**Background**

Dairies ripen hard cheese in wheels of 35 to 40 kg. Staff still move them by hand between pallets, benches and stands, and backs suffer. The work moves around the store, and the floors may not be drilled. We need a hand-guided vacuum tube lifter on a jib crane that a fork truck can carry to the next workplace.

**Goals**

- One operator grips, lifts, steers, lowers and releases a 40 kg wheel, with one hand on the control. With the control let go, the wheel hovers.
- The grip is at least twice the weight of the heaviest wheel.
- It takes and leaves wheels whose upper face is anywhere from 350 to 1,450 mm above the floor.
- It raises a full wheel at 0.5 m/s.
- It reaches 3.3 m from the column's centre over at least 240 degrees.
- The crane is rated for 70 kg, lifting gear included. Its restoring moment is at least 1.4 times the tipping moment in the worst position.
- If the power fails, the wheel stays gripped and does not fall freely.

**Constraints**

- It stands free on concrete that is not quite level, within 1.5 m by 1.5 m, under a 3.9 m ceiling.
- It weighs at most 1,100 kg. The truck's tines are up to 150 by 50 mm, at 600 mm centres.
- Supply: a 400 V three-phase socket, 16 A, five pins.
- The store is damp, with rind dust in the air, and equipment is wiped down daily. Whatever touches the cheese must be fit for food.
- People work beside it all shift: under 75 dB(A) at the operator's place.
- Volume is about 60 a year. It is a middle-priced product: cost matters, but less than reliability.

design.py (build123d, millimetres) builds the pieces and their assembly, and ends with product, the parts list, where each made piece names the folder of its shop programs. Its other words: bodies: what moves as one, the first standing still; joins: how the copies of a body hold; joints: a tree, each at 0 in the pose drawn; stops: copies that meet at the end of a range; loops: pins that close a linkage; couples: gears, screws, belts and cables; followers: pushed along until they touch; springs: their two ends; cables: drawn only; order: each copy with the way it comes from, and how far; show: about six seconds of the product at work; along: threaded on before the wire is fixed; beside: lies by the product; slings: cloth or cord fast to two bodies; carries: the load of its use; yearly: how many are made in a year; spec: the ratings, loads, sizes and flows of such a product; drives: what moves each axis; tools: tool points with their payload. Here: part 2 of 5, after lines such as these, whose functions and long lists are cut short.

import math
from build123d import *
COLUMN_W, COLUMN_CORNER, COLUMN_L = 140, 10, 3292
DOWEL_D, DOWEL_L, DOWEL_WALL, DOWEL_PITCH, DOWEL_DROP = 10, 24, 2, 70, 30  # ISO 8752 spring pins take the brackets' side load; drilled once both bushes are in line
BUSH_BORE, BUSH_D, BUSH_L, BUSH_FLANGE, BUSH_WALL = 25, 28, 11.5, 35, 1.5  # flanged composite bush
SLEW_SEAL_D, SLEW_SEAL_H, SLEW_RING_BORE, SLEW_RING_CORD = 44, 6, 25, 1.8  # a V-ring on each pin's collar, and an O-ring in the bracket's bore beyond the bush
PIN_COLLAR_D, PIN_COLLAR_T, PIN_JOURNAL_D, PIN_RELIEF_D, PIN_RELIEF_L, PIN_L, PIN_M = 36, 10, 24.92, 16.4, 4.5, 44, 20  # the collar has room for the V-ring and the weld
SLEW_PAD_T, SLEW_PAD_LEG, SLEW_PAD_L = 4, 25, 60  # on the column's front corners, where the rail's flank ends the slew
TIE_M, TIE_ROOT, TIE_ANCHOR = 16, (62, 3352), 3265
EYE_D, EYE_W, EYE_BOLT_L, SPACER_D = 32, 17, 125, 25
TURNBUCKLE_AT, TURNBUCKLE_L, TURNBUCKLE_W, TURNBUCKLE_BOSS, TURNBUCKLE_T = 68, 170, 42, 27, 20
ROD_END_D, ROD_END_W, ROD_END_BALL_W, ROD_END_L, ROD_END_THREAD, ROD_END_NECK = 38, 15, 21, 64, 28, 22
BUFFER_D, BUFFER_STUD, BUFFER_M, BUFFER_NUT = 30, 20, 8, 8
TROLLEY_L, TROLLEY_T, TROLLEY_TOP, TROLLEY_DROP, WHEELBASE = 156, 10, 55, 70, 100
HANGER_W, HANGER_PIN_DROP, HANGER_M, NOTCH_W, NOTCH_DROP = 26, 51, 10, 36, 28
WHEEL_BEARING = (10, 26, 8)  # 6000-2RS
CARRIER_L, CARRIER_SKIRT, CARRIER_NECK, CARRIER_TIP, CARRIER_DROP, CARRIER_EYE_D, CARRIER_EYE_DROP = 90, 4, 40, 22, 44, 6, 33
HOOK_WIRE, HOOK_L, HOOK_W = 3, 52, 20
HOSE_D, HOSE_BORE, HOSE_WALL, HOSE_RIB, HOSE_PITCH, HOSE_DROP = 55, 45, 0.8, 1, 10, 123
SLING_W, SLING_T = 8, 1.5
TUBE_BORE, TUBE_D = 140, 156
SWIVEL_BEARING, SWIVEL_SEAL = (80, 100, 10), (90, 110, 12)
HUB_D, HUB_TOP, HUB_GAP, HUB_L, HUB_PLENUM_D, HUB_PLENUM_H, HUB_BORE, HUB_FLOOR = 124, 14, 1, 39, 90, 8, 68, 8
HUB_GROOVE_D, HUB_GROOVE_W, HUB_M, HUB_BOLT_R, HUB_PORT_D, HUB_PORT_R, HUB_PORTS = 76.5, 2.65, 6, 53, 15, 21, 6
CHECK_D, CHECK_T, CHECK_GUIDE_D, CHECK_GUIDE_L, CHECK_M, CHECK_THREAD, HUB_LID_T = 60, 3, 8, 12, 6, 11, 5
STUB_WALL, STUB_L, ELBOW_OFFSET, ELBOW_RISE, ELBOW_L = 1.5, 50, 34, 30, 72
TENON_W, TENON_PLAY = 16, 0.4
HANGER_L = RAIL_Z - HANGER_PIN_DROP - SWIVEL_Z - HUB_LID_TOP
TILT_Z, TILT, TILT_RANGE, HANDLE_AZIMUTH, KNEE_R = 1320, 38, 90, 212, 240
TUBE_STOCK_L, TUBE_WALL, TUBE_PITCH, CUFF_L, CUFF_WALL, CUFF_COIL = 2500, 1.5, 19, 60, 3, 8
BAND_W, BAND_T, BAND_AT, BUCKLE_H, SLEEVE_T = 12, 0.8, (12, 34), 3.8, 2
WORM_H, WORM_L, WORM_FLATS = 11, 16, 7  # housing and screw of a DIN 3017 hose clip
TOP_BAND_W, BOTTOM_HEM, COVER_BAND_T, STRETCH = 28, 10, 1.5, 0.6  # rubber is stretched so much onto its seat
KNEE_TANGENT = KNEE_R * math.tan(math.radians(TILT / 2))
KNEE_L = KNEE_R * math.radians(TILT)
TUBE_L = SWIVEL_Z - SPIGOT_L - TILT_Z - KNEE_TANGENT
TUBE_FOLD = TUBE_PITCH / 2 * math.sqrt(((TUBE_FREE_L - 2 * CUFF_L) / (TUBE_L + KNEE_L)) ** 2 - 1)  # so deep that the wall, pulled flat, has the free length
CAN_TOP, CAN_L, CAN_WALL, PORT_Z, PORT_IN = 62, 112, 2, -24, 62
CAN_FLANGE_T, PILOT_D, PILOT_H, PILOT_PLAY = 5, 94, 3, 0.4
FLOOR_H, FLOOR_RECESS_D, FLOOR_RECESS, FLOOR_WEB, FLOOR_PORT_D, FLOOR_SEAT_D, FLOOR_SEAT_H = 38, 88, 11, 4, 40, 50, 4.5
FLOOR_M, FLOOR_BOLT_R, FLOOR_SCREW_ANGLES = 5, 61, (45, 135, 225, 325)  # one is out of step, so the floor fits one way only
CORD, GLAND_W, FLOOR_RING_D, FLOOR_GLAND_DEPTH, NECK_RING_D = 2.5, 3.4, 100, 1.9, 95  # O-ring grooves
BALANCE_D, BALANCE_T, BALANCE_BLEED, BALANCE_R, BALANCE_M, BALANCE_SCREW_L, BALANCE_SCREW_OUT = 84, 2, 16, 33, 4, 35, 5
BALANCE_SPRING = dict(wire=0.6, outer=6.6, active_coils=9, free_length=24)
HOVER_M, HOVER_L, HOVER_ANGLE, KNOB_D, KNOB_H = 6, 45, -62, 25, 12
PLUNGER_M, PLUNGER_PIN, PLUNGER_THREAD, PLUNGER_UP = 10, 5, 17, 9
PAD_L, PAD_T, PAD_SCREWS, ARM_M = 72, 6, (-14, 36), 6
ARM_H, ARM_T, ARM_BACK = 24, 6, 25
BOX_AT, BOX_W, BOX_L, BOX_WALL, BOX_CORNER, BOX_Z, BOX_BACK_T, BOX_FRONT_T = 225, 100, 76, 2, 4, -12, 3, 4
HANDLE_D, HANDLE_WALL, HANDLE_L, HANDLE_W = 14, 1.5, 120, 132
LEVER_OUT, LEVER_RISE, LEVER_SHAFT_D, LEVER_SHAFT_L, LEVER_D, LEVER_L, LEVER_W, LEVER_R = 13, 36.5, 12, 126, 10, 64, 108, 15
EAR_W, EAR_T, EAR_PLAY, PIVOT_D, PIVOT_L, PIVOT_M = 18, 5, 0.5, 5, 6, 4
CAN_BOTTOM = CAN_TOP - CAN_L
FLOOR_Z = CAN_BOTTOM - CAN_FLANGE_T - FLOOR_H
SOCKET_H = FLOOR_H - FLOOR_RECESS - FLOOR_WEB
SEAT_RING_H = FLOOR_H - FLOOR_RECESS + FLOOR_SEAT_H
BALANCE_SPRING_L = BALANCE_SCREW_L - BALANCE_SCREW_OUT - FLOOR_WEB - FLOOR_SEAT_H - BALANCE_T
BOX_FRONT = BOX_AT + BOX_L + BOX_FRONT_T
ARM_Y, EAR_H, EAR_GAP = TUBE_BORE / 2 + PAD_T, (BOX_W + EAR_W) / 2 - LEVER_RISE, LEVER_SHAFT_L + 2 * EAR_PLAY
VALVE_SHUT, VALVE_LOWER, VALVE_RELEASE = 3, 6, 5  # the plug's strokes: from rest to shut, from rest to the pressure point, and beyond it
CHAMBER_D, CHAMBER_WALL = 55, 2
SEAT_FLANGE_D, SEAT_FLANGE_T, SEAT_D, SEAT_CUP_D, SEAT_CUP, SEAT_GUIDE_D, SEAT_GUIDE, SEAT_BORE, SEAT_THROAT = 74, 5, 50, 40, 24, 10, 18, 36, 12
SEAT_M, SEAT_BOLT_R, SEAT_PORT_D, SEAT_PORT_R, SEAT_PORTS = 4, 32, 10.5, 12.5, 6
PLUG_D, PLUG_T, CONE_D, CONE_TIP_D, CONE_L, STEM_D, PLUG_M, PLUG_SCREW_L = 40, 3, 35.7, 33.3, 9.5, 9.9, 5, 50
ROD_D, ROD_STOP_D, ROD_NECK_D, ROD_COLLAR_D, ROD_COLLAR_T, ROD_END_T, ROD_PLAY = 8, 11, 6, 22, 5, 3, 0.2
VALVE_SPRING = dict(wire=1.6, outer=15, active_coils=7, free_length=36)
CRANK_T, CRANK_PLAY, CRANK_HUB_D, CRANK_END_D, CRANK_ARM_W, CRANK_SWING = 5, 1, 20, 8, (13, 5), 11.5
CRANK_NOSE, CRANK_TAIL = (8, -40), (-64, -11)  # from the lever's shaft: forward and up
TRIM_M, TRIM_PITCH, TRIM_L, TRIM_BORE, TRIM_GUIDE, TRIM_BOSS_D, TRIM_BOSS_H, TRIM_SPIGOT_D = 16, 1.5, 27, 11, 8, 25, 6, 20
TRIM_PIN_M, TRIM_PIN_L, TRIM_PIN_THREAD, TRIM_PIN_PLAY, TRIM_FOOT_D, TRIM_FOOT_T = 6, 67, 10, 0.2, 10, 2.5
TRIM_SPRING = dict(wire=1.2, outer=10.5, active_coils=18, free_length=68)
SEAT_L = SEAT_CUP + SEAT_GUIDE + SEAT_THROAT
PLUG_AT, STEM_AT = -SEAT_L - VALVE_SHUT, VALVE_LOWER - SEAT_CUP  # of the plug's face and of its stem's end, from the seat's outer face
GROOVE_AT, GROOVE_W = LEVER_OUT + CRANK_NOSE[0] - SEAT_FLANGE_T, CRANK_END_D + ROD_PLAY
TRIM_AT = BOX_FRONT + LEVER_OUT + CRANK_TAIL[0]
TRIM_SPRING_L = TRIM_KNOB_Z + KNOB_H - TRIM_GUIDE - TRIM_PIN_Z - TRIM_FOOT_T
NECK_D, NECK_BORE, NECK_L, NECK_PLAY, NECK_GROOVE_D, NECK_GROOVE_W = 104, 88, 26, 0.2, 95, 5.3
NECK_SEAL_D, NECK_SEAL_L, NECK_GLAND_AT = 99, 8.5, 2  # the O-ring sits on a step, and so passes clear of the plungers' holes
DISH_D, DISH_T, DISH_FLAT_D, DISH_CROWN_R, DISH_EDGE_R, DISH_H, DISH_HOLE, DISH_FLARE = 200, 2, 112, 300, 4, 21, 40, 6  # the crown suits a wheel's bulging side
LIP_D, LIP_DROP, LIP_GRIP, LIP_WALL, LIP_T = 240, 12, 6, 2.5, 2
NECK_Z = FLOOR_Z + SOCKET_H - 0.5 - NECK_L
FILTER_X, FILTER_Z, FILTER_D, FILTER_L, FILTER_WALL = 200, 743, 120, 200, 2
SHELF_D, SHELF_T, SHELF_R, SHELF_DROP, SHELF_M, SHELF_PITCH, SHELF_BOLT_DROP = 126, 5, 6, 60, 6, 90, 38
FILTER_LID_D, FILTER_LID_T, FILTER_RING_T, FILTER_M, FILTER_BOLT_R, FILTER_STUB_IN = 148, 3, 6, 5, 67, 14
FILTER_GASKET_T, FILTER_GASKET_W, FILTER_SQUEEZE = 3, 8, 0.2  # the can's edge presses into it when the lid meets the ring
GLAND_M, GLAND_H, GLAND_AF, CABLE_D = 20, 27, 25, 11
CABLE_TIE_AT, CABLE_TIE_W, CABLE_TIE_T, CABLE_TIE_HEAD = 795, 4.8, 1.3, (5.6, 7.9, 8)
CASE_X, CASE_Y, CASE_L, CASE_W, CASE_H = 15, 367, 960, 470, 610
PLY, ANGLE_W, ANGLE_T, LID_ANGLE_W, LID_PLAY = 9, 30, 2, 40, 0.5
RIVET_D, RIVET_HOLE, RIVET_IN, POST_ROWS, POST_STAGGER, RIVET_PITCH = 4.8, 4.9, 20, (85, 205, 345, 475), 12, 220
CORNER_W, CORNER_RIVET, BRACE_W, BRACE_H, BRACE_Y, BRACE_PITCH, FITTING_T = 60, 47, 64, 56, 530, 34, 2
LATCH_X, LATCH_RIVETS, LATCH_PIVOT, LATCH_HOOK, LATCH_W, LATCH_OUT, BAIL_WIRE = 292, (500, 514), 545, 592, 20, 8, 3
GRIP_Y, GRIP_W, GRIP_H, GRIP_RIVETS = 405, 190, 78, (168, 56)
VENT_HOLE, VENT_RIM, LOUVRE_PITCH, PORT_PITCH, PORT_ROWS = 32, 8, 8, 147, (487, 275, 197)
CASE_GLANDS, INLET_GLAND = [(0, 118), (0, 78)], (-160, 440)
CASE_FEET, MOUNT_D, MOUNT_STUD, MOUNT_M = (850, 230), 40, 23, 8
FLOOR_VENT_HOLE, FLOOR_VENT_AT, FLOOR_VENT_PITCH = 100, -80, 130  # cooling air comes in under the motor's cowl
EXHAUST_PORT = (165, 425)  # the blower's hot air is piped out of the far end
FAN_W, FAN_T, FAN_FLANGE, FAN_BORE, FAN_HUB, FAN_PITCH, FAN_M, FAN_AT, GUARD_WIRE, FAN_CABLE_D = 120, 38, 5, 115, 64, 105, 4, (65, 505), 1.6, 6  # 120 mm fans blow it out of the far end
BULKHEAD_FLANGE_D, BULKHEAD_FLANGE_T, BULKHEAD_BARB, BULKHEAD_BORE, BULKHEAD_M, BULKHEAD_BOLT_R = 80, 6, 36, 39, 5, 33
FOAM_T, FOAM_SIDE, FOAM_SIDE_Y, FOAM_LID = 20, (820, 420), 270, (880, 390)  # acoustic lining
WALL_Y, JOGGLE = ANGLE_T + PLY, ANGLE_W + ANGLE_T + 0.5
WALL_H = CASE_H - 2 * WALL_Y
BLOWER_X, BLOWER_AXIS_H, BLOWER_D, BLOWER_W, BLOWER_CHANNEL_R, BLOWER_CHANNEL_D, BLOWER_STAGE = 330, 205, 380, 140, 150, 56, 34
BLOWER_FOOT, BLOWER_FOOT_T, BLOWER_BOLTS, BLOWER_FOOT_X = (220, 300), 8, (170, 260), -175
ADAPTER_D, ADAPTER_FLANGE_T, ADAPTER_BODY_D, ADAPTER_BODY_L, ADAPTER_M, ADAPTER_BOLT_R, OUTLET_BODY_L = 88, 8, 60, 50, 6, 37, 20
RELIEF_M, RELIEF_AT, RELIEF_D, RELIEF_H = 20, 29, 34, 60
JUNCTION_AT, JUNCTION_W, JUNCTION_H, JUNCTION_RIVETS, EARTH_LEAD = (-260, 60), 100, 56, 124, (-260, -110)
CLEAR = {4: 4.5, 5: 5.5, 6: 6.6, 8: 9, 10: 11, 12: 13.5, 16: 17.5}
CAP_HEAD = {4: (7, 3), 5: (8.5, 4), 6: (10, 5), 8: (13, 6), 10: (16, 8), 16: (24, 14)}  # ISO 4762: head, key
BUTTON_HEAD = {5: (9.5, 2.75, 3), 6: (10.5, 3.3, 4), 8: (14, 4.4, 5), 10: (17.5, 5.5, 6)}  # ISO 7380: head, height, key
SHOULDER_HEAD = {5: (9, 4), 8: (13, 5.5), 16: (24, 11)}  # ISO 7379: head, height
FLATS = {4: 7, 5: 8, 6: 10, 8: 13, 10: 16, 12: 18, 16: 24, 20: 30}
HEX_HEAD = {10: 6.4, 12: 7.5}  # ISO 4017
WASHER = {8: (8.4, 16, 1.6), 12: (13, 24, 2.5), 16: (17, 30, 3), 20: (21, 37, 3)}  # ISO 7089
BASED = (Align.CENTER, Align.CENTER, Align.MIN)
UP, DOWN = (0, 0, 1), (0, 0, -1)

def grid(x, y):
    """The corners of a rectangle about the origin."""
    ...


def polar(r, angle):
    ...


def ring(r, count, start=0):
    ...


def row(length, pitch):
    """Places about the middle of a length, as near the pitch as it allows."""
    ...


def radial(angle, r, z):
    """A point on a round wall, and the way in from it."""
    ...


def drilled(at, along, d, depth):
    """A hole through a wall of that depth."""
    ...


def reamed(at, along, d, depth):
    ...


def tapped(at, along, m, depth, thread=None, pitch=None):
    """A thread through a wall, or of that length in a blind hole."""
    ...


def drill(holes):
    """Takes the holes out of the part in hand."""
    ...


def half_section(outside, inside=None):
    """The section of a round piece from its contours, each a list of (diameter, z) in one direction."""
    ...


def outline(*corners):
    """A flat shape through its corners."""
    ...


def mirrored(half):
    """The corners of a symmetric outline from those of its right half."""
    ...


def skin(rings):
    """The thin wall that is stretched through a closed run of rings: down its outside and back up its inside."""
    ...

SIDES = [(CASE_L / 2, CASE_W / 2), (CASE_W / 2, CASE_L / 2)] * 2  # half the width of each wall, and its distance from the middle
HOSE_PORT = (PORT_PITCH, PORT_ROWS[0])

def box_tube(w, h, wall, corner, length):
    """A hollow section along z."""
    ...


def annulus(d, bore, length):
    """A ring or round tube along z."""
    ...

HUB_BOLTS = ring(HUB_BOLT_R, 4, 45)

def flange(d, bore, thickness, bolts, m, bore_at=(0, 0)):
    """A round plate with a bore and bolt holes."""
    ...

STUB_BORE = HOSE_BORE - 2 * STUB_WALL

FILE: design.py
def make_hub_lid():
    """Screwed down metal to metal, on flange sealant. The elbow's riser is welded on after the hanger, from inside its bore."""
    with BuildPart() as lid:
        add(flange(HUB_D, STUB_BORE, HUB_LID_T, HUB_BOLTS, HUB_M, (0, -ELBOW_OFFSET)))
        with BuildSketch():
            Rectangle(TENON_W + TENON_PLAY, TROLLEY_T + TENON_PLAY)
        extrude(amount=HUB_LID_T, mode=Mode.SUBTRACT)
    return lid.part


HANGER_HOLES = [drilled((0, 0, TROLLEY_T), DOWN, HANGER_M + 0.2, TROLLEY_T)]


def make_hanger():
    """Its tenon goes through the hub's lid; it is welded all round, above and below."""
    with BuildPart() as hanger:
        with BuildSketch():
            Circle(HANGER_W / 2)
            Rectangle(HANGER_W, HANGER_L, align=(Align.CENTER, Align.MAX))
            Rectangle(TENON_W, HANGER_L + HUB_LID_T, align=(Align.CENTER, Align.MAX))
        extrude(amount=TROLLEY_T)
        drill(HANGER_HOLES)
    return hanger.part


def mitred_stub(length):
    """One leg of the elbow, along z, with its mitre through the axis at that length."""
    with BuildPart() as leg:
        add(annulus(HOSE_BORE, STUB_BORE, length + HOSE_BORE))
        split(bisect_by=Plane((0, 0, length), z_dir=(0, -1, 1)), keep=Keep.BOTTOM)
    return leg.part


def make_elbow_riser():
    return mitred_stub(ELBOW_RISE)


def make_elbow_outlet():
    return mitred_stub(ELBOW_L)


def make_hose_stub():
    return annulus(HOSE_BORE, STUB_BORE, STUB_L)


# ================================================================ control head
HOVER_H = SEAT_RING_H - 1  # the screw's cone lies under the balancing plate's rim
CAN_HOLES = [drilled(*radial(0, TUBE_BORE / 2, PORT_Z - CAN_BOTTOM), HOSE_BORE + 0.25, 8)]


def make_head_can():
    with BuildPart() as can:
        add(annulus(TUBE_BORE, TUBE_BORE - 2 * CAN_WALL, CAN_L))
        drill(CAN_HOLES)
    return can.part


FLOOR_BOLTS = [polar(FLOOR_BOLT_R, a) for a in FLOOR_SCREW_ANGLES]
CAN_FLANGE_HOLES = [tapped((x, y, 0), UP, FLOOR_M, CAN_FLANGE_T) for x, y in FLOOR_BOLTS]


def make_can_flange():
    """Welded on the can's end. The floor's O-ring seals on its face, and thread locker seals the screws."""
    with BuildPart() as rim:
        add(annulus(TUBE_BORE, PILOT_D + PILOT_PLAY, CAN_FLANGE_T))
        drill(CAN_FLANGE_HOLES)
    return rim.part


SOCKET_D, SOCKET_SEAL_D, WEB_TOP, FLOOR_TOP = NECK_D + NECK_PLAY, NECK_SEAL_D + NECK_PLAY, FLOOR_H - FLOOR_RECESS, FLOOR_H + PILOT_H
SOCKET_STEP = SOCKET_H - NECK_SEAL_L
FLOOR_OUTSIDE = [(PILOT_D - 2, FLOOR_TOP), (PILOT_D, FLOOR_TOP - 1), (PILOT_D, FLOOR_H), (TUBE_BORE - 1, FLOOR_H), (TUBE_BORE, FLOOR_H - 0.5), (TUBE_BORE, 0)]
FLOOR_RECESS_SIDE = [(FLOOR_RECESS_D, FLOOR_TOP), (FLOOR_RECESS_D, WEB_TOP), (FLOOR_SEAT_D, WEB_TOP), (FLOOR_SEAT_D, SEAT_RING_H), (FLOOR_PORT_D, SEAT_RING_H)]
FLOOR_SOCKET = [(FLOOR_PORT_D, SOCKET_H), (SOCKET_SEAL_D, SOCKET_H), (SOCKET_SEAL_D, SOCKET_STEP + 2), (SOCKET_SEAL_D + 1.6, SOCKET_STEP), (SOCKET_D, SOCKET_STEP), (SOCKET_D, 2), (SOCKET_D + 1.6, 0)]
BALANCE_BOLTS = ring(BALANCE_R, 3, 60)
FLOOR_HOLES = [
    *[drilled((x, y, WEB_TOP), DOWN, CLEAR[BALANCE_M], FLOOR_WEB) for x, y in BALANCE_BOLTS],
    *[drilled((x, y, FLOOR_H), DOWN, CLEAR[FLOOR_M], FLOOR_H) for x, y in FLOOR_BOLTS],
    *[tapped(*radial(a, TUBE_BORE / 2, PLUNGER_UP), PLUNGER_M, (TUBE_BORE - SOCKET_D) / 2 + 1, pitch=1) for a in (-90, 90)],
    tapped(*radial(HOVER_ANGLE, TUBE_BORE / 2, HOVER_H), HOVER_M, (TUBE_BORE - FLOOR_RECESS_D) / 2 + 1),
]


def make_head_floor():
    with BuildPart() as floor:
        revolve(half_section(FLOOR_OUTSIDE, FLOOR_RECESS_SIDE + FLOOR_SOCKET), Axis.Z)
        with BuildSketch(Plane.XY.offset(FLOOR_H)):
            Circle(FLOOR_RING_D / 2 + GLAND_W)
            Circle(FLOOR_RING_D / 2, mode=Mode.SUBTRACT)
        extrude(amount=-FLOOR_GLAND_DEPTH, mode=Mode.SUBTRACT)  # O-ring groove
        drill(FLOOR_HOLES)
    return floor.part


def make_balancing_plate():
    """Throttles the open foot to between 4 and 7 kPa, as the hover screw tips it; the empty head hovers at about 5.5."""
    return flange(BALANCE_D, BALANCE_BLEED, BALANCE_T, BALANCE_BOLTS, BALANCE_M)


def coil(sizes, length):
    return annulus(sizes["outer"], sizes["outer"] - 2 * sizes["wire"], length)


def make_balance_spring():
    return coil(BALANCE_SPRING, BALANCE_SPRING_L)


PAD_HOLES = [tapped((x, 0, PAD_T), DOWN, ARM_M, PAD_T) for x in PAD_SCREWS]


def make_arm_pad():
    with BuildPart() as pad:
        with BuildSketch():
            with Locations((PAD_L / 2 - ARM_BACK, 0)):
                RectangleRounded(PAD_L, ARM_H, 2)
        extrude(amount=PAD_T)
        drill(PAD_HOLES)
    return pad.part


def make_handle_arm():
    with BuildPart() as arm:
        with BuildSketch() as flat:
            with Locations((-ARM_BACK, 0)):
                Rectangle(ARM_BACK + BOX_FRONT + ARM_T, ARM_H, align=(Align.MIN, Align.CENTER))
            fillet(flat.vertices(), 4)
            with Locations(*[(x, 0) for x in PAD_SCREWS]):
                Circle(CLEAR[ARM_M] / 2, mode=Mode.SUBTRACT)
        extrude(amount=ARM_T)
    return arm.part


VALVE_BOX_HOLES = [drilled((0, BOX_W / 2, TRIM_AT - BOX_AT), (0, -1, 0), TRIM_SPIGOT_D + 0.25, BOX_WALL)]


def make_valve_box():
    """Carries handle and trim knob; the vacuum is only in the chamber within."""
    with BuildPart() as box:
        add(box_tube(BOX_W, BOX_W, BOX_WALL, BOX_CORNER, BOX_L))
        drill(VALVE_BOX_HOLES)
    return box.part


def make_box_back():
    with BuildPart() as back:
        with BuildSketch():
            RectangleRounded(BOX_W, BOX_W, BOX_CORNER)
            with Locations((0, PORT_Z - BOX_Z)):
                Rectangle(2 * ARM_Y, ARM_H)  # out to the arms
                Circle((HOSE_BORE + 0.25) / 2, mode=Mode.SUBTRACT)
        extrude(amount=BOX_BACK_T)
    return back.part


def make_valve_chamber():
    """Welded to the box's back, then from outside into its front, and dressed flush."""
    return annulus(CHAMBER_D, CHAMBER_D - 2 * CHAMBER_WALL, BOX_L + BOX_FRONT_T)


SEAT_BOLTS = ring(SEAT_BOLT_R, 4, 45)
BOX_FRONT_HOLES = [tapped((x, y + PORT_Z - BOX_Z, BOX_FRONT_T), DOWN, SEAT_M, BOX_FRONT_T) for x, y in SEAT_BOLTS]


def make_box_front():
    with BuildPart() as front:
        with BuildSketch():
            RectangleRounded(BOX_W, BOX_W, BOX_CORNER)
            with Locations((0, (BOX_W - EAR_H) / 2)):
                Rectangle(EAR_GAP, EAR_H)  # out to the lever's ears
            with Locations((0, PORT_Z - BOX_Z)):
                Rectangle(2 * ARM_Y, ARM_H)  # out to the arms
                Circle((CHAMBER_D + 0.3) / 2, mode=Mode.SUBTRACT)
            with Locations((0, LEVER_RISE - CRANK_SWING)):
                Rectangle(CRANK_T + 2 * CRANK_PLAY, BOX_W, align=(Align.CENTER, Align.MIN), mode=Mode.SUBTRACT)  # for the bell crank's tail
        extrude(amount=BOX_FRONT_T)
        drill(BOX_FRONT_HOLES)
    return front.part


def handle_tube(length):
    """One side of the handle's frame, along z, mitred toward +y at both ends."""
    with BuildPart() as tube:
        with Locations((0, 0, -length / 2 - HANDLE_D)):
            add(annulus(HANDLE_D, HANDLE_D - 2 * HANDLE_WALL, length + 2 * HANDLE_D))
        for side in (-1, 1):
            split(bisect_by=Plane((0, 0, side * length / 2), z_dir=(0, 1, side)), keep=Keep.BOTTOM)
    return tube.part


def make_handle_side():
    return handle_tube(HANDLE_L)


def make_handle_bar():
    return handle_tube(HANDLE_W)


EAR_HOLES = [reamed((0, 0, EAR_T), DOWN, PIVOT_D + 0.1, EAR_T)]


def make_lever_ear():
    """Braces the handle on the box's front, and carries the lever."""
    with BuildPart() as ear:
        with BuildSketch() as flat:
            with Locations((EAR_W / 2, -EAR_W / 2)):
                Rectangle(EAR_W / 2 + LEVER_OUT + BOX_FRONT_T, EAR_H, align=(Align.MAX, Align.MIN))
            fillet(flat.vertices().sort_by_distance((EAR_W, -EAR_W, 0))[0], EAR_W / 2)
        extrude(amount=EAR_T)
        drill(EAR_HOLES)
    return ear.part


LEVER_SHAFT_HOLES = [tapped((0, 0, side * LEVER_SHAFT_L / 2), (0, 0, -side), PIVOT_M, 13, thread=10) for side in (-1, 1)]


def make_lever_shaft():
    with BuildPart() as shaft:
        Cylinder(LEVER_SHAFT_D / 2, LEVER_SHAFT_L)
        drill(LEVER_SHAFT_HOLES)
    return shaft.part


def make_lever():
    with BuildPart() as lever:
        with BuildLine() as path:
            FilletPolyline((0, LEVER_W / 2), (LEVER_L, LEVER_W / 2), (LEVER_L, -LEVER_W / 2), (0, -LEVER_W / 2), radius=LEVER_R)
        with BuildSketch(Plane((0, LEVER_W / 2, 0), z_dir=(1, 0, 0))):
            Circle(LEVER_D / 2)
        sweep(path=path.line)
    return lever.part


def make_bell_crank():
    """Its nose runs in the valve rod's groove, and its tail lies under the trim pin."""
    root, tip = CRANK_ARM_W
    with BuildPart() as crank:
        with BuildSketch():
            Circle(CRANK_HUB_D / 2)
            for x, y in (CRANK_NOSE, CRANK_TAIL):
                reach = math.hypot(x, y)
                Polygon((0, -root / 2), (reach, -tip / 2), (reach, tip / 2), (0, root / 2), align=None, rotation=math.degrees(math.atan2(y, x)))
            with Locations(CRANK_NOSE, CRANK_TAIL):
                Circle(CRANK_END_D / 2)
            Circle(LEVER_SHAFT_D / 2 + 0.1, mode=Mode.SUBTRACT)
        extrude(amount=CRANK_T)
    return crank.part


SEAT_OUTSIDE = [(SEAT_FLANGE_D - 1, 0), (SEAT_FLANGE_D, -0.5), (SEAT_FLANGE_D, -SEAT_FLANGE_T), (SEAT_D, -SEAT_FLANGE_T), (SEAT_D, 1 - SEAT_L), (SEAT_D - 2, -SEAT_L)]
SEAT_CUP_SIDE = [(SEAT_CUP_D, 0), (SEAT_CUP_D, -SEAT_CUP), (SEAT_GUIDE_D, -SEAT_CUP)]
SEAT_FACE_SIDE = [(SEAT_GUIDE_D, SEAT_THROAT - SEAT_L), (SEAT_BORE, SEAT_THROAT - SEAT_L), (SEAT_BORE, -SEAT_L)]
SEAT_HOLES = [
    *[drilled((x, y, 0), DOWN, CLEAR[SEAT_M], SEAT_FLANGE_T) for x, y in SEAT_BOLTS],
    *[drilled((x, y, SEAT_THROAT - SEAT_L), UP, SEAT_PORT_D, SEAT_GUIDE) for x, y in ring(SEAT_PORT_R, SEAT_PORTS)],
]


def make_valve_seat():
    """Screwed to the box's front on flange sealant."""
    with BuildPart() as seat:
        revolve(half_section(SEAT_OUTSIDE, SEAT_CUP_SIDE + SEAT_FACE_SIDE), Axis.Z)
        drill(SEAT_HOLES)
    return seat.part


PLUG_BACK = PLUG_AT - PLUG_T
VALVE_PLUG = [(STEM_D - 0.4, STEM_AT), (STEM_D, STEM_AT - 0.3), (STEM_D, PLUG_AT + CONE_L), (CONE_TIP_D, PLUG_AT + CONE_L), (CONE_D, PLUG_AT), (PLUG_D, PLUG_AT), (PLUG_D, PLUG_BACK)]


def make_valve_plug():
    """The stem runs in the seat's guide, the cone meters the air, and the rim shuts it off."""
    with BuildPart() as plug:
        revolve(half_section(VALVE_PLUG), Axis.Z)
        drill([drilled((0, 0, STEM_AT), DOWN, CLEAR[PLUG_M], STEM_AT - PLUG_BACK)])
    return plug.part


VALVE_SPRING_AT, COLLAR_AT, ROD_END_AT = STEM_AT + WASHER[ROD_D][2], GROOVE_AT - GROOVE_W / 2 - ROD_COLLAR_T, GROOVE_AT + GROOVE_W / 2 + ROD_END_T
VALVE_SPRING_L = COLLAR_AT - VALVE_SPRING_AT
ROD_HEAD = [(ROD_COLLAR_D - 1, ROD_END_AT), (ROD_COLLAR_D, ROD_END_AT - 0.5), (ROD_COLLAR_D, GROOVE_AT + GROOVE_W / 2), (ROD_NECK_D, GROOVE_AT + GROOVE_W / 2),
            (ROD_NECK_D, GROOVE_AT - GROOVE_W / 2), (ROD_COLLAR_D, GROOVE_AT - GROOVE_W / 2)]
ROD_STEM = [(ROD_COLLAR_D, COLLAR_AT), (ROD_STOP_D, COLLAR_AT), (ROD_STOP_D, VALVE_SPRING_AT + VALVE_RELEASE), (ROD_D, VALVE_SPRING_AT + VALVE_RELEASE), (ROD_D, STEM_AT + 0.3), (ROD_D - 0.6, STEM_AT)]
ROD_HOLE = tapped((0, 0, STEM_AT), UP, PLUG_M, 14, thread=11)


def make_valve_rod():
    """Carries the pressure point's spring and washer; its shoulder ends the stroke on that washer."""
    with BuildPart() as rod:
        revolve(half_section(ROD_HEAD + ROD_STEM), Axis.Z)
        drill([ROD_HOLE])
    return rod.part


def make_valve_spring():
    return coil(VALVE_SPRING, VALVE_SPRING_L)


TRIM_BOSS = [(TRIM_BOSS_D, TRIM_BOSS_H), (TRIM_BOSS_D, 0), (TRIM_SPIGOT_D, 0), (TRIM_SPIGOT_D, 0.3 - BOX_WALL), (TRIM_SPIGOT_D - 0.6, -BOX_WALL)]
TRIM_BOSS_HOLES = [tapped((0, 0, TRIM_BOSS_H), DOWN, TRIM_M, TRIM_BOSS_H + BOX_WALL, pitch=TRIM_PITCH)]


def make_trim_boss():
    with BuildPart() as boss:
        revolve(half_section(TRIM_BOSS), Axis.Z)
        drill(TRIM_BOSS_HOLES)
    return boss.part


TRIM_KNOB = [(KNOB_D - 3, KNOB_H), (KNOB_D, KNOB_H - 1.5), (KNOB_D, 0), (TRIM_M, 0), (TRIM_M, 1 - TRIM_L), (TRIM_M - 2, -TRIM_L)]
TRIM_INSIDE = [(TRIM_PIN_M + TRIM_PIN_PLAY, KNOB_H), (TRIM_PIN_M + TRIM_PIN_PLAY, KNOB_H - TRIM_GUIDE), (TRIM_BORE, KNOB_H - TRIM_GUIDE), (TRIM_BORE, -TRIM_L)]


def make_trim_knob():
    """Sets the lever's rest, at which the wheel hovers. It houses the trim pin and its spring; its rim is knurled."""
    with BuildPart() as knob:
        revolve(half_section(TRIM_KNOB, TRIM_INSIDE), Axis.Z)
    return knob.part


def make_trim_pin():
    """Hangs in the knob by its nut."""
    with BuildPart() as pin:
        Cylinder(TRIM_PIN_M / 2, TRIM_PIN_L, align=BASED)
        Cylinder(TRIM_FOOT_D / 2, TRIM_FOOT_T, align=BASED)
    return pin.part


def make_trim_spring():
    return coil(TRIM_SPRING, TRIM_SPRING_L)


# ================================================================ suction foot
def gland(d, bore, z):
    """The groove in an outside diameter for an O-ring of that bore, from z downward."""
    return [(d, z), (bore, z), (bore, z - GLAND_W), (d, z - GLAND_W)]


NECK_GROOVE_AT = FLOOR_Z + PLUNGER_UP + PLUNGER_PIN / 2 - NECK_Z  # the groove's upper flank hangs on the plungers' pins
NECK_STEP = NECK_L - NECK_SEAL_L
NECK_OUTSIDE = [(NECK_SEAL_D - 1.2, NECK_L), (NECK_SEAL_D, NECK_L - 0.8), *gland(NECK_SEAL_D, NECK_RING_D, NECK_L - NECK_GLAND_AT), (NECK_SEAL_D, NECK_STEP), (NECK_D - 1, NECK_STEP), (NECK_D, NECK_STEP - 0.5),
                (NECK_D, NECK_GROOVE_AT), (NECK_GROOVE_D, NECK_GROOVE_AT), (NECK_GROOVE_D, NECK_GROOVE_AT - NECK_GROOVE_W), (NECK_D, NECK_GROOVE_AT - NECK_GROOVE_W), (NECK_D, 0)]
NECK_INSIDE = [(NECK_BORE, NECK_L), (NECK_BORE, 0)]


def make_foot_neck():
    with BuildPart() as neck:
        revolve(half_section(NECK_OUTSIDE, NECK_INSIDE), Axis.Z)
    return neck.part


def dish_line(out):
    """The dish's inside (out = 0) or outside (out = DISH_T), from the hole to the rim; z runs away from the neck."""
    crown, edge, flat = DISH_CROWN_R + out, DISH_EDGE_R + out, DISH_FLAT_D / 2
    corner = DISH_D / 2 - 2 * DISH_T - DISH_EDGE_R
    lean = math.degrees(math.asin((corner - flat) / (DISH_CROWN_R - DISH_EDGE_R)))
    with BuildLine() as line:
        Line((DISH_HOLE / 2, DISH_T - out), (flat, DISH_T - out))
        arc = JernArc((flat, DISH_T - out), (1, 0), crown, lean)
        arc = JernArc(arc @ 1, arc % 1, edge, 90 - lean - DISH_FLARE)
        PolarLine(arc @ 1, DISH_H - (arc @ 1).Y, 90 - DISH_FLARE, length_mode=LengthMode.VERTICAL)
    return line.wire()


def make_foot_dish():
    inside, outside = dish_line(0), dish_line(DISH_T)
    with BuildPart() as dish:
        with BuildSketch(Plane.XZ):
            with BuildLine():
                add([inside, outside])
                Line(inside @ 0, outside @ 0)
                Line(inside @ 1, outside @ 1)
            make_face()
        revolve(axis=Axis.Z)
    return dish.part


RIM_IN, RIM_OUT = [2 * (dish_line(out) @ 1).X for out in (0, DISH_T)]
LIP_BARB = 2 * LIP_GRIP * math.tan(math.radians(DISH_FLARE))  # the lip's groove hooks behind the flared rim
LIP_IN, LIP_OUT = DISH_D - 2 * DISH_T - 3 * LIP_WALL, DISH_D + 2 * LIP_WALL
LIP_TOP = [(LIP_IN, -LIP_GRIP), (RIM_IN - LIP_BARB, -LIP_GRIP), (RIM_IN - LIP_BARB, 0), (RIM_OUT, 0), (RIM_OUT - LIP_BARB, -LIP_GRIP), (LIP_OUT, -LIP_GRIP), (LIP_OUT + 1, -1),
           (LIP_D, LIP_DROP - LIP_T / 2)]
LIP_FACE = [(LIP_IN, LIP_WALL), (LIP_OUT, LIP_WALL), (LIP_D - LIP_T, LIP_DROP), (LIP_D, LIP_DROP)]


def make_foot_lip():
    with BuildPart() as lip:
        revolve(half_section(LIP_TOP, LIP_FACE), Axis.Z)
    return lip.part


# ================================================================ filter
SHELF_BACK = COLUMN_W / 2 - FILTER_X
STUB_HOLE = HOSE_BORE + 0.25


def make_filter_shelf():
    """The can's bottom, bent down against the column."""
    with BuildPart() as shelf:
        with BuildSketch(Plane.XZ) as side:
            add(outline((0, 0), (SHELF_BACK, 0), (SHELF_BACK, -SHELF_DROP), (SHELF_BACK + SHELF_T, -SHELF_DROP), (SHELF_BACK + SHELF_T, -SHELF_T), (0, -SHELF_T)))
            fillet(side.vertices().sort_by_distance((SHELF_BACK, 0, 0))[1], SHELF_R)
            fillet(side.vertices().sort_by_distance((SHELF_BACK, 0, 0))[0], SHELF_R + SHELF_T)
        extrude(amount=SHELF_D / 2, both=True)
        with BuildSketch():
            Circle(SHELF_D / 2)
        extrude(amount=-SHELF_T)
        drill([drilled((0, 0, 0), DOWN, STUB_HOLE, SHELF_T)])
        drill([drilled((SHELF_BACK, side * SHELF_PITCH / 2, -SHELF_BOLT_DROP), (1, 0, 0), CLEAR[SHELF_M], SHELF_T) for side in (-1, 1)])
    return shelf.part


def make_filter_can():
    return annulus(FILTER_D, FILTER_D - 2 * FILTER_WALL, FILTER_L)


FILTER_BOLTS = ring(FILTER_BOLT_R, 4, 45)
FILTER_RING_HOLES = [tapped((x, y, FILTER_RING_T), DOWN, FILTER_M, FILTER_RING_T) for x, y in FILTER_BOLTS]


def make_filter_ring():
    with BuildPart() as rim:
        add(annulus(FILTER_LID_D, FILTER_D + 0.3, FILTER_RING_T))
        drill(FILTER_RING_HOLES)
    return rim.part


def make_filter_gasket():
    return annulus(FILTER_D, FILTER_D - 2 * FILTER_GASKET_W, FILTER_GASKET_T)


def make_filter_lid():
    return flange(FILTER_LID_D, STUB_HOLE, FILTER_LID_T, FILTER_BOLTS, FILTER_M)


# ================================================================ blower case
def wall_rivets(half):
    """Rivets in a wall of that half width, by what they hold."""
    return dict(
        post=[(RIVET_IN - half, y) for y in POST_ROWS] + [(half - RIVET_IN, y + POST_STAGGER) for y in POST_ROWS],
        sill=[(x, RIVET_IN) for x in row(2 * half - 3 * CORNER_W, RIVET_PITCH)],
        corner=[(side * (half - CORNER_RIVET), CORNER_RIVET) for side in (-1, 1)],
        brace=[(x, BRACE_Y + y) for x, y in grid(2 * (half - CORNER_RIVET), BRACE_PITCH)],
        latch=[(side * LATCH_X, y) for side in (-1, 1) for y in LATCH_RIVETS if half == CASE_L / 2],
        handle=[(x, GRIP_Y + y) for x, y in grid(*GRIP_RIVETS) if half == CASE_W / 2],
    )


def edge_rivets(half):
    """Places along an edge of the floor or the lid."""
    return row(2 * half - 4 * CORNER_W, RIVET_PITCH)


def round_the_case(places, inset):
    """Those places along all four edges, seen from above."""
    return [tuple((Rot(0, 0, 90 * k) * Pos(x, inset - out)).position)[:2] for k, (half, out) in enumerate(SIDES) for x in places(half)]


RIM_RIVETS = round_the_case(edge_rivets, RIVET_IN)
CATCH_RIVETS = round_the_case(lambda half: [-LATCH_X, LATCH_X] if half == CASE_L / 2 else [], RIVET_IN)
VENTS = [(x * PORT_PITCH, PORT_ROWS[r]) for r, places in enumerate([(-1, 0), (-1, 0, 1), (1,)]) for x in places]
FLOOR_VENTS = [(FLOOR_VENT_AT + x, y) for x, y in grid(FLOOR_VENT_PITCH, FLOOR_VENT_PITCH)]
FANS = [(side * FAN_AT[0], FAN_AT[1]) for side in (-1, 1)]
FAN_BOLTS = grid(FAN_PITCH, FAN_PITCH)
BULKHEAD_BOLTS = ring(BULKHEAD_BOLT_R, 3, -30)
BLOWER_MOUNTS = [(BLOWER_FOOT_X + x, y) for x, y in grid(*BLOWER_BOLTS)]
JUNCTION_LUGS = [(0, side * JUNCTION_RIVETS / 2) for side in (-1, 1)]
END_PANEL_W, GLAND_HOLE = CASE_W - 2 * WALL_Y, GLAND_M + 0.5


def panel(w, h, middle, holes):
    """A plywood panel with its outer face on top; holes: {diameter: places}."""
    with BuildPart() as board:
        with BuildSketch():
            with Locations((0, middle)):
                Rectangle(w, h)
            for d, places in holes.items():
                with Locations(*places):
                    Circle(d / 2, mode=Mode.SUBTRACT)
        extrude(amount=PLY)
    return board.part


def bulkhead_holes(port):
    return {HOSE_BORE + 0.5: [port], CLEAR[BULKHEAD_M]: [(port[0] + x, port[1] + y) for x, y in BULKHEAD_BOLTS]}


def make_side_panel():
    return panel(CASE_L - 2 * ANGLE_T, WALL_H, CASE_H / 2, {RIVET_HOLE: sum(wall_rivets(CASE_L / 2).values(), [])})

def make_hose_end_panel():
    return panel(END_PANEL_W, WALL_H, CASE_H / 2, {
        RIVET_HOLE: sum(wall_rivets(CASE_W / 2).values(), []), VENT_HOLE: VENTS, GLAND_HOLE: CASE_GLANDS, **bulkhead_holes(HOSE_PORT)})


def make_far_end_panel():
    return panel(END_PANEL_W, WALL_H, CASE_H / 2, {
        RIVET_HOLE: sum(wall_rivets(CASE_W / 2).values(), []), GLAND_HOLE: [INLET_GLAND], FAN_BORE: FANS, CLEAR[FAN_M]: [(x + u, y + v) for x, y in FANS for u, v in FAN_BOLTS],
        **bulkhead_holes(EXHAUST_PORT)})


def make_floor_panel():
    return panel(CASE_L - 2 * ANGLE_T, CASE_W - 2 * ANGLE_T, 0, {
        RIVET_HOLE: RIM_RIVETS + [EARTH_LEAD] + [(JUNCTION_AT[0] + x, JUNCTION_AT[1] + y) for x, y in JUNCTION_LUGS],
        CLEAR[MOUNT_M]: grid(*CASE_FEET) + [(BLOWER_X + x, y) for x, y in BLOWER_MOUNTS], FLOOR_VENT_HOLE: FLOOR_VENTS})


def make_lid_panel():
    return panel(CASE_L - 2 * ANGLE_T, CASE_W - 2 * ANGLE_T, 0, {RIVET_HOLE: RIM_RIVETS + CATCH_RIVETS})


def angle_section(leg):
    return outline((0, 0), (leg, 0), (leg, ANGLE_T), (ANGLE_T, ANGLE_T), (ANGLE_T, leg), (0, leg))


POST_L = CASE_H - LID_ANGLE_W - 1
POST_HOLES = [
    *[drilled((RIVET_IN, 0, y), (0, 1, 0), RIVET_HOLE, ANGLE_T) for y in POST_ROWS],
    *[drilled((0, RIVET_IN, y + POST_STAGGER), (1, 0, 0), RIVET_HOLE, ANGLE_T) for y in POST_ROWS],
]


def make_corner_post():
    with BuildPart() as post:
        extrude(angle_section(ANGLE_W), POST_L, dir=UP)
        drill(POST_HOLES)
    return post.part


def sill_holes(half):
    return [*[drilled((x, 0, y), (0, 1, 0), RIVET_HOLE, ANGLE_T) for x, y in wall_rivets(half)["sill"]], *[drilled((x, RIVET_IN, 0), UP, RIVET_HOLE, ANGLE_T) for x in edge_rivets(half)]]


def sill(half):
    """The angle along a lower edge, between two posts."""
    with BuildPart() as angle:
        extrude(Plane.YZ * angle_section(ANGLE_W), half - ANGLE_W, both=True)
        drill(sill_holes(half))
    return angle.part


def make_long_sill():
    return sill(CASE_L / 2)


def make_short_sill():
    return sill(CASE_W / 2)


def lid_edge_holes(half):
    return [drilled((x, RIVET_IN + LID_PLAY, 0), UP, RIVET_HOLE, ANGLE_T) for x in edge_rivets(half) + ([-LATCH_X, LATCH_X] if half == CASE_L / 2 else [])]


def lid_edge(half):
    """The angle along an edge of the lid, mitred at both ends."""
    with BuildPart() as angle:
        extrude(Plane.YZ * angle_section(LID_ANGLE_W), half + LID_PLAY, both=True)
        for side in (-1, 1):
            split(bisect_by=Plane((side * (half + LID_PLAY), 0, 0), z_dir=(side, 1, 0)), keep=Keep.BOTTOM)
        drill(lid_edge_holes(half))
    return angle.part


def make_long_lid_edge():
    return lid_edge(CASE_L / 2)


def make_short_lid_edge():
    return lid_edge(CASE_W / 2)


def lining(size):
    with BuildPart() as foam:
        with BuildSketch():
            RectangleRounded(*size, 10)
        extrude(amount=FOAM_T)
    return foam.part


def make_side_lining():
    return lining(FOAM_SIDE)


def make_lid_lining():
    return lining(FOAM_LID)


BULKHEAD_OUTER = [(HOSE_BORE - 2, PLY + BULKHEAD_BARB), (HOSE_BORE, PLY + BULKHEAD_BARB - 3), (HOSE_BORE, 0), (BULKHEAD_FLANGE_D, 0)]
BULKHEAD_INNER = [(BULKHEAD_FLANGE_D, -BULKHEAD_FLANGE_T), (HOSE_BORE, -BULKHEAD_FLANGE_T), (HOSE_BORE, 3 - BULKHEAD_FLANGE_T - BULKHEAD_BARB), (HOSE_BORE - 2, -BULKHEAD_FLANGE_T - BULKHEAD_BARB)]
BULKHEAD_HOLES = [tapped((x, y, 0), DOWN, BULKHEAD_M, BULKHEAD_FLANGE_T) for x, y in BULKHEAD_BOLTS]


def make_bulkhead():
    with BuildPart() as bulkhead:
        revolve(half_section(BULKHEAD_OUTER + BULKHEAD_INNER, [(BULKHEAD_BORE, BULKHEAD_OUTER[0][1]), (BULKHEAD_BORE, BULKHEAD_INNER[-1][1])]), Axis.Z)
        drill(BULKHEAD_HOLES)
    return bulkhead.part


def adapter_outside(body):
    """Hose spigot, a body of that length, and the flange."""
    tip = body + BULKHEAD_BARB
    return [(HOSE_BORE - 2, tip), (HOSE_BORE, tip - 3), (HOSE_BORE, body), (ADAPTER_BODY_D, body), (ADAPTER_BODY_D, ADAPTER_FLANGE_T), (ADAPTER_D, ADAPTER_FLANGE_T), (ADAPTER_D, 0)]


ADAPTER_BOLTS = ring(ADAPTER_BOLT_R, 4, 45)
RELIEF_ANGLE = -90
OUTLET_HOLES = [drilled((x, y, 0), UP, CLEAR[ADAPTER_M], ADAPTER_FLANGE_T) for x, y in ADAPTER_BOLTS]
ADAPTER_HOLES = [*OUTLET_HOLES, tapped(*radial(RELIEF_ANGLE, ADAPTER_BODY_D / 2, RELIEF_AT), RELIEF_M, ADAPTER_BODY_D / 4, pitch=1.5)]


def adapter(body, holes):
    """Screwed to a port of the blower on flange sealant."""
    with BuildPart() as part:
        revolve(half_section(adapter_outside(body), [(BULKHEAD_BORE, body + BULKHEAD_BARB), (BULKHEAD_BORE, 0)]), Axis.Z)
        drill(holes)
    return part.part


def make_inlet_adapter():
    return adapter(ADAPTER_BODY_L, ADAPTER_HOLES)


def make_outlet_adapter():
    return adapter(OUTLET_BODY_L, OUTLET_HOLES)


# ================================================================ bought: fasteners, bearings, seals
def hexagon(flats, z0, z1):
    with BuildPart() as part:
        with BuildSketch(Plane.XY.offset(z0)):
            RegularPolygon(flats / 2, 6, major_radius=False)
        extrude(amount=z1 - z0)
    return part.part


def shank(m, length):
    return [(m, 0), (m, 0.6 - length), (m - 1.2, -length)]


def make_cap_screw(m, length):
    head, key = CAP_HEAD[m]
    with BuildPart() as screw:
        revolve(half_section([(0.89 * head, m), (head, 0.9 * m), (head, 0), *shank(m, length)]), Axis.Z)
        add(hexagon(key, 0.45 * m, m), mode=Mode.SUBTRACT)
    return screw.part


def make_button_screw(m, length):
    head, high, key = BUTTON_HEAD[m]
    with BuildPart() as screw:
        revolve(half_section([(0.45 * head, high), (0.72 * head, 0.72 * high), (0.9 * head, 0.4 * high), (head, 0.15 * high), (head, 0), *shank(m, length)]), Axis.Z)
        add(hexagon(key, 0.35 * high, high), mode=Mode.SUBTRACT)
    return screw.part


def make_hex_bolt(m, length):
    with BuildPart() as bolt:
        revolve(half_section(shank(m, length)), Axis.Z)
        add(hexagon(FLATS[m], 0, HEX_HEAD[m]))
    return bolt.part


def make_nut(m, high, insert=False, flats=None):
    with BuildPart() as nut:
        add(hexagon(flats or FLATS[m], 0, high))
        if insert:
            revolve(half_section([(0.8 * FLATS[m], high + max(0.3 * m, 1.8)), (0.94 * FLATS[m], high)]), Axis.Z)
        Cylinder(m / 2, 2 * high, align=BASED, mode=Mode.SUBTRACT)
    return nut.part


def make_washer(m):
    bore, d, thickness = WASHER[m]
    return annulus(d, bore, thickness)


def make_shoulder_screw(d, length, m, thread):
    head, high = SHOULDER_HEAD[d]
    with BuildPart() as screw:
        revolve(half_section([(head, length + high), (head, length), (d, length), (d, 0), *shank(m, thread)]), Axis.Z)
        add(hexagon(d / 2, length + high / 2, length + high), mode=Mode.SUBTRACT)
    return screw.part


def make_spring_pin():
    """Its slot faces along x, the way that it is loaded."""
    bore = DOWEL_D - 2 * DOWEL_WALL
    with BuildPart() as pin:
        revolve(half_section([(DOWEL_D - 1, 0), (DOWEL_D, -DOWEL_WALL), (DOWEL_D, DOWEL_WALL - DOWEL_L), (DOWEL_D - 1, -DOWEL_L)], [(bore, 0), (bore, -DOWEL_L)]), Axis.Z)
        Box(DOWEL_D, 1.2, DOWEL_L, align=(Align.MIN, Align.CENTER, Align.MAX), mode=Mode.SUBTRACT)
    return pin.part


def make_rivet(grip):
    with BuildPart() as rivet:
        revolve(half_section([(3, 2), (6.4, 1.6), (10.1, 0.7), (10.1, 0), (RIVET_D, 0), (RIVET_D, -grip), (7, -grip - 1.9), (5.2, -grip - RIVET_D)]), Axis.Z)
    return rivet.part


def make_o_ring(bore, cord=CORD):
    with BuildPart() as o_ring:
        Torus((bore + cord) / 2, cord / 2)
    return o_ring.part


def make_circlip(groove, thickness, back, lug, gap):
    with BuildPart() as clip:
        with BuildSketch():
            with Locations((0, 0.2 * back)):
                Circle(groove / 2 + 0.8 * back)
            Rectangle(gap + 1.6 * lug, groove / 2 + lug, align=(Align.CENTER, Align.MAX))
            Circle(groove / 2 + lug, mode=Mode.INTERSECT)
            Circle(groove / 2, mode=Mode.SUBTRACT)
            Rectangle(gap, groove, align=(Align.CENTER, Align.MAX), mode=Mode.SUBTRACT)
        extrude(amount=thickness)
    return clip.part


def make_bush():
    with BuildPart() as bush:
        revolve(half_section([(BUSH_FLANGE, BUSH_WALL), (BUSH_FLANGE, 0), (BUSH_D, 0), (BUSH_D, BUSH_WALL - BUSH_L)], [(BUSH_BORE, BUSH_WALL), (BUSH_BORE, BUSH_WALL - BUSH_L)]), Axis.Z)
    return bush.part


def make_slew_seal():
    """A V-ring: it grips the pin's collar, and its lip runs on the bracket's plate round the bush's flange."""
    bore, d, h = PIN_COLLAR_D - STRETCH, SLEW_SEAL_D, SLEW_SEAL_H
    with BuildPart() as seal:
        revolve(half_section([(d, h), (d, 3.2), (d - 3, 2.6), (d + 3, 0)], [(bore, h), (bore, 1.8), (d - 5, 1.8), (d + 1.6, 0)]), Axis.Z)
    return seal.part


def make_wheel_bearing_inner():
    return annulus(15.1, WHEEL_BEARING[0], WHEEL_BEARING[2])


def make_wheel_bearing_outer():
    """With its balls and seals."""
    bore, d, w = WHEEL_BEARING
    with BuildPart() as outer:
        revolve(half_section([(d, w), (d, 0)], [(d - 4, w), (d - 4, w - 0.3), (15.2, w - 0.3), (15.2, 0.3), (d - 4, 0.3), (d - 4, 0)]), Axis.Z)
    return outer.part


def swivel_race(d, bore):
    with BuildPart() as race:
        add(annulus(d, bore, SWIVEL_BEARING[2]))
        with Locations((0, 0, SWIVEL_BEARING[2] / 2)):
            Torus(sum(SWIVEL_BEARING[:2]) / 4, 2.55, mode=Mode.SUBTRACT)
    return race.part


def make_swivel_bearing_inner():
    return swivel_race(87, SWIVEL_BEARING[0])


def make_swivel_bearing_outer():
    """With its two seals, which keep the grease out of the tube and the rind's dust out of the races."""
    bore, lip, thickness, recess = 93, 87.1, 1, 0.3
    with BuildPart() as outer:
        add(swivel_race(SWIVEL_BEARING[1], bore))
        with Locations((0, 0, recess), (0, 0, SWIVEL_BEARING[2] - recess - thickness)):
            add(annulus(bore, lip, thickness))
    return outer.part


def make_swivel_bearing_balls():
    pitch = sum(SWIVEL_BEARING[:2]) / 2
    with BuildPart() as balls:
        with Locations((0, 0, SWIVEL_BEARING[2] / 2)):
            Cylinder(pitch / 2 + 0.9, 3)
            Cylinder(pitch / 2 - 0.9, 3, mode=Mode.SUBTRACT)
            with PolarLocations(pitch / 2, 33):
                Sphere(2.5)
    return balls.part


def make_swivel_seal():
    bore, d, w = SWIVEL_SEAL
    with BuildPart() as seal:
        revolve(half_section([(d - 1.4, 0), (d, 1.2), (d, w - 1.2), (d - 1.4, w), (d - 5.6, w), (d - 5.6, 3.4), (bore + 7.2, 3.4), (bore + 7.2, w - 0.6)],
                             [(bore + 5.3, 0), (bore + 5, 3.4), (bore, 8.6), (bore + 5.5, w - 0.6)]), Axis.Z)
    return seal.part


def make_buffer():
    """Rubber between two steel plates, with a stud behind and a tapped hole in front."""
    with BuildPart() as buffer:
        revolve(half_section([(BUFFER_D, BUFFER_D), (BUFFER_D, 0), *shank(BUFFER_M, BUFFER_STUD)]), Axis.Z)
        drill([drilled((0, 0, BUFFER_D), DOWN, BUFFER_M, BUFFER_NUT)])
    return buffer.part


def make_rubber_mount():
    """Rubber between two steel plates, each with a stud."""
    stud = shank(MOUNT_M, MOUNT_STUD)
    with BuildPart() as mount:
        revolve(half_section([*[(d, MOUNT_D - z) for d, z in stud[::-1]], (MOUNT_D, MOUNT_D), (MOUNT_D, 0), *stud]), Axis.Z)
    return mount.part


def make_slew_pad():
    """Wraps a corner of the column, whose axis is z."""
    with BuildPart() as pad:
        with BuildSketch():
            RectangleRounded(COLUMN_W + 2 * SLEW_PAD_T, COLUMN_W + 2 * SLEW_PAD_T, COLUMN_CORNER + SLEW_PAD_T)
            RectangleRounded(COLUMN_W, COLUMN_W, COLUMN_CORNER, mode=Mode.SUBTRACT)
            with Locations((COLUMN_W / 2, COLUMN_W / 2)):
                Rectangle(2 * SLEW_PAD_LEG, 2 * SLEW_PAD_LEG, mode=Mode.INTERSECT)
        extrude(amount=SLEW_PAD_L / 2, both=True)
    return pad.part


# ================================================================ bought: rigging
def make_eye_bolt():
    with BuildPart() as bolt:
        Cylinder(EYE_D / 2, EYE_W, rotation=(90, 0, 0))
        Cylinder(TIE_M / 2, EYE_BOLT_L, align=BASED, rotation=(0, 90, 0))
        Cylinder(TIE_M / 2 + 0.05, EYE_W, rotation=(90, 0, 0), mode=Mode.SUBTRACT)
    return bolt.part


def make_turnbuckle():
    with BuildPart() as body:
        with BuildSketch(Plane.XZ) as flat:
            add(outline(*[(x + TURNBUCKLE_L / 2, y) for x, y in mirrored([(TURNBUCKLE_L / 2 - TURNBUCKLE_BOSS, -TURNBUCKLE_W / 2), (TURNBUCKLE_L / 2 - 8, -TURNBUCKLE_BOSS / 2 + 2),
                                                                             (TURNBUCKLE_L / 2 - 8, TURNBUCKLE_BOSS / 2 - 2), (TURNBUCKLE_L / 2 - TURNBUCKLE_BOSS, TURNBUCKLE_W / 2)])]))
            with Locations((TURNBUCKLE_L / 2, 0)):
                RectangleRounded(TURNBUCKLE_L - 2 * TURNBUCKLE_BOSS, TURNBUCKLE_W / 2 + 2, 3, mode=Mode.SUBTRACT)
        extrude(amount=TURNBUCKLE_T / 2, both=True)
        with Locations((0, 0, 0), (TURNBUCKLE_L - TURNBUCKLE_BOSS, 0, 0)):
            Cylinder(TURNBUCKLE_BOSS / 2, TURNBUCKLE_BOSS, align=BASED, rotation=(0, 90, 0))
        drill([drilled((0, 0, 0), (1, 0, 0), TIE_M, TURNBUCKLE_L)])
    return body.part


def make_rod_end():
    with BuildPart() as end:
        Cylinder(ROD_END_D / 2, ROD_END_W, rotation=(90, 0, 0))
        Cylinder(ROD_END_NECK / 2 - 0.5, ROD_END_BALL_W, rotation=(90, 0, 0))
        revolve(half_section([(ROD_END_W - 1, -ROD_END_D / 2 + 4), (ROD_END_NECK, -ROD_END_D / 2 - 10), (ROD_END_NECK, 8 - ROD_END_L)]), Axis.Z)
        add(hexagon(ROD_END_NECK + 0.2, -ROD_END_L, 8 - ROD_END_L))
        Cylinder(TIE_M / 2 + 0.02, ROD_END_BALL_W, rotation=(90, 0, 0), mode=Mode.SUBTRACT)
        drill([drilled((0, 0, -ROD_END_L), UP, TIE_M, ROD_END_THREAD)])
    return end.part


def make_hook():
    """Its upper bar lies along y through the origin."""
    with BuildPart() as hook:
        with BuildSketch(Plane.YZ, mode=Mode.PRIVATE) as path:
            RectangleRounded(HOOK_W, HOOK_L, HOOK_WIRE, align=(Align.CENTER, Align.MAX))
        with BuildSketch(Plane.XZ):
            Circle(HOOK_WIRE / 2)
        sweep(path=path.sketch.wire())
    return hook.part


HOOK_DROP = CARRIER_EYE_DROP + (CARRIER_EYE_D - HOOK_WIRE) / 2


def strap_loop(big, small, rise, thickness, width):
    """A strap round a circle of radius big on the y axis, and a small one that lies so far above it."""
    with BuildPart() as strap:
        for grow, mode in ((thickness, Mode.ADD), (0, Mode.SUBTRACT)):
            low, high = big + grow, small + grow
            lean = math.degrees(math.asin((low - high) / rise))
            (a, b), (c, d) = polar(low, lean), polar(high, lean)
            with BuildSketch(Plane.XZ):
                with BuildLine():
                    ThreePointArc((a, b), (0, -low), (-a, b))
                    Line((-a, b), (-c, rise + d))
                    ThreePointArc((-c, rise + d), (0, rise + high), (c, rise + d))
                    Line((c, rise + d), (a, b))
                make_face()
            extrude(amount=width / 2, both=True, mode=mode)
    return strap.part


def make_hose_strap():
    """A loop round the hose, hung on the hook's lower bar."""
    return strap_loop(HOSE_D / 2 + 0.5, HOOK_WIRE / 2, HOSE_DROP - HOOK_DROP - HOOK_L, SLING_T, SLING_W)


CABLES_OFF = (HOSE_D + CABLE_D) / 2


def make_cable_tie():
    """Binds the two black cables to the deck hose."""
    with BuildPart() as tie:
        add(strap_loop(HOSE_D / 2 - HOSE_RIB / 2, CABLE_D, CABLES_OFF, CABLE_TIE_T, CABLE_TIE_W))
        with Locations((HOSE_D / 2, 0, 0)):
            Box(*CABLE_TIE_HEAD, align=(Align.MIN, Align.CENTER, Align.CENTER))
    return tie.part


# ================================================================ bought: lift tube and hoses
def make_band_clamp(bore):
    """A band that a tool draws tight through a flat buckle, and cuts off."""
    with BuildPart() as clamp:
        add(annulus(bore + 2 * BAND_T, bore, BAND_W))
        with Locations((bore / 2 + 0.2, 0, 0)):
            Box(BUCKLE_H - 0.2, BAND_W, BAND_W, align=(Align.MIN, Align.CENTER, Align.MIN))
    return clamp.part


def make_hose_clip(bore):
    with BuildPart() as clip:
        add(annulus(bore + 2 * BAND_T, bore, BAND_W))
        with Locations((bore / 2 + 0.2, 0, 0)):
            Box(WORM_H - 0.2, WORM_L, BAND_W, align=(Align.MIN, Align.CENTER, Align.MIN))
        fillet(clip.edges().filter_by(Axis.Y).group_by(Axis.X)[-1], 4)
        with BuildSketch(Plane((bore / 2 + WORM_H / 2 + 1, WORM_L / 2, BAND_W / 2), z_dir=(0, 1, 0))):
            RegularPolygon(WORM_FLATS / 2, 6, major_radius=False)
        extrude(amount=WORM_FLATS)
    return clip.part


CUFF_D = TUBE_BORE + 2 * CUFF_WALL


def make_tube_cuff():
    """The tube's plain end, from z = 0 up; its first coil lies at the bottom."""
    with BuildPart() as cuff:
        revolve(half_section([(CUFF_D, CUFF_L), (CUFF_D, CUFF_COIL), (TUBE_D, CUFF_COIL), (TUBE_D, 0)], [(TUBE_BORE, CUFF_L), (TUBE_BORE, 0)]), Axis.Z)
    return cuff.part


def folds(length):
    """The inside of a length of tube as (diameter, distance): it begins and ends on a turn of its wire, and the fabric folds inward between."""
    crest, count = TUBE_D - 2 * TUBE_WALL, 2 * round(length / TUBE_PITCH)
    return [(crest - 2 * TUBE_FOLD * (k % 2), length * k / count) for k in range(count + 1)]


def make_lift_tube():
    """Empty inside; it hangs on its own wall."""
    with BuildPart() as tube:
        revolve(half_section([(d + 2 * TUBE_WALL, z) for d, z in folds(TUBE_L)], folds(TUBE_L)), Axis.Z)
    return tube.part


def tube_station(u):
    """The place on the tube's centre line that lies u below the start of its bend."""
    bent = min(max(u, 0), KNEE_L)
    return Pos(-KNEE_R, 0, KNEE_TANGENT) * Rot(0, math.degrees(bent / KNEE_R), 0) * Pos(KNEE_R, 0, bent - u)


def hoop(place, d):
    return Edge.make_circle(d / 2, Plane(place))


def make_tube_knee():
    """The lowest coils, which the handle's weight bends."""
    rings = [(tube_station(u), d) for d, u in folds(KNEE_L)]
    with BuildPart() as knee:
        add(skin([hoop(p, d + 2 * TUBE_WALL) for p, d in rings] + [hoop(p, d) for p, d in rings[::-1]]))
    return knee.part
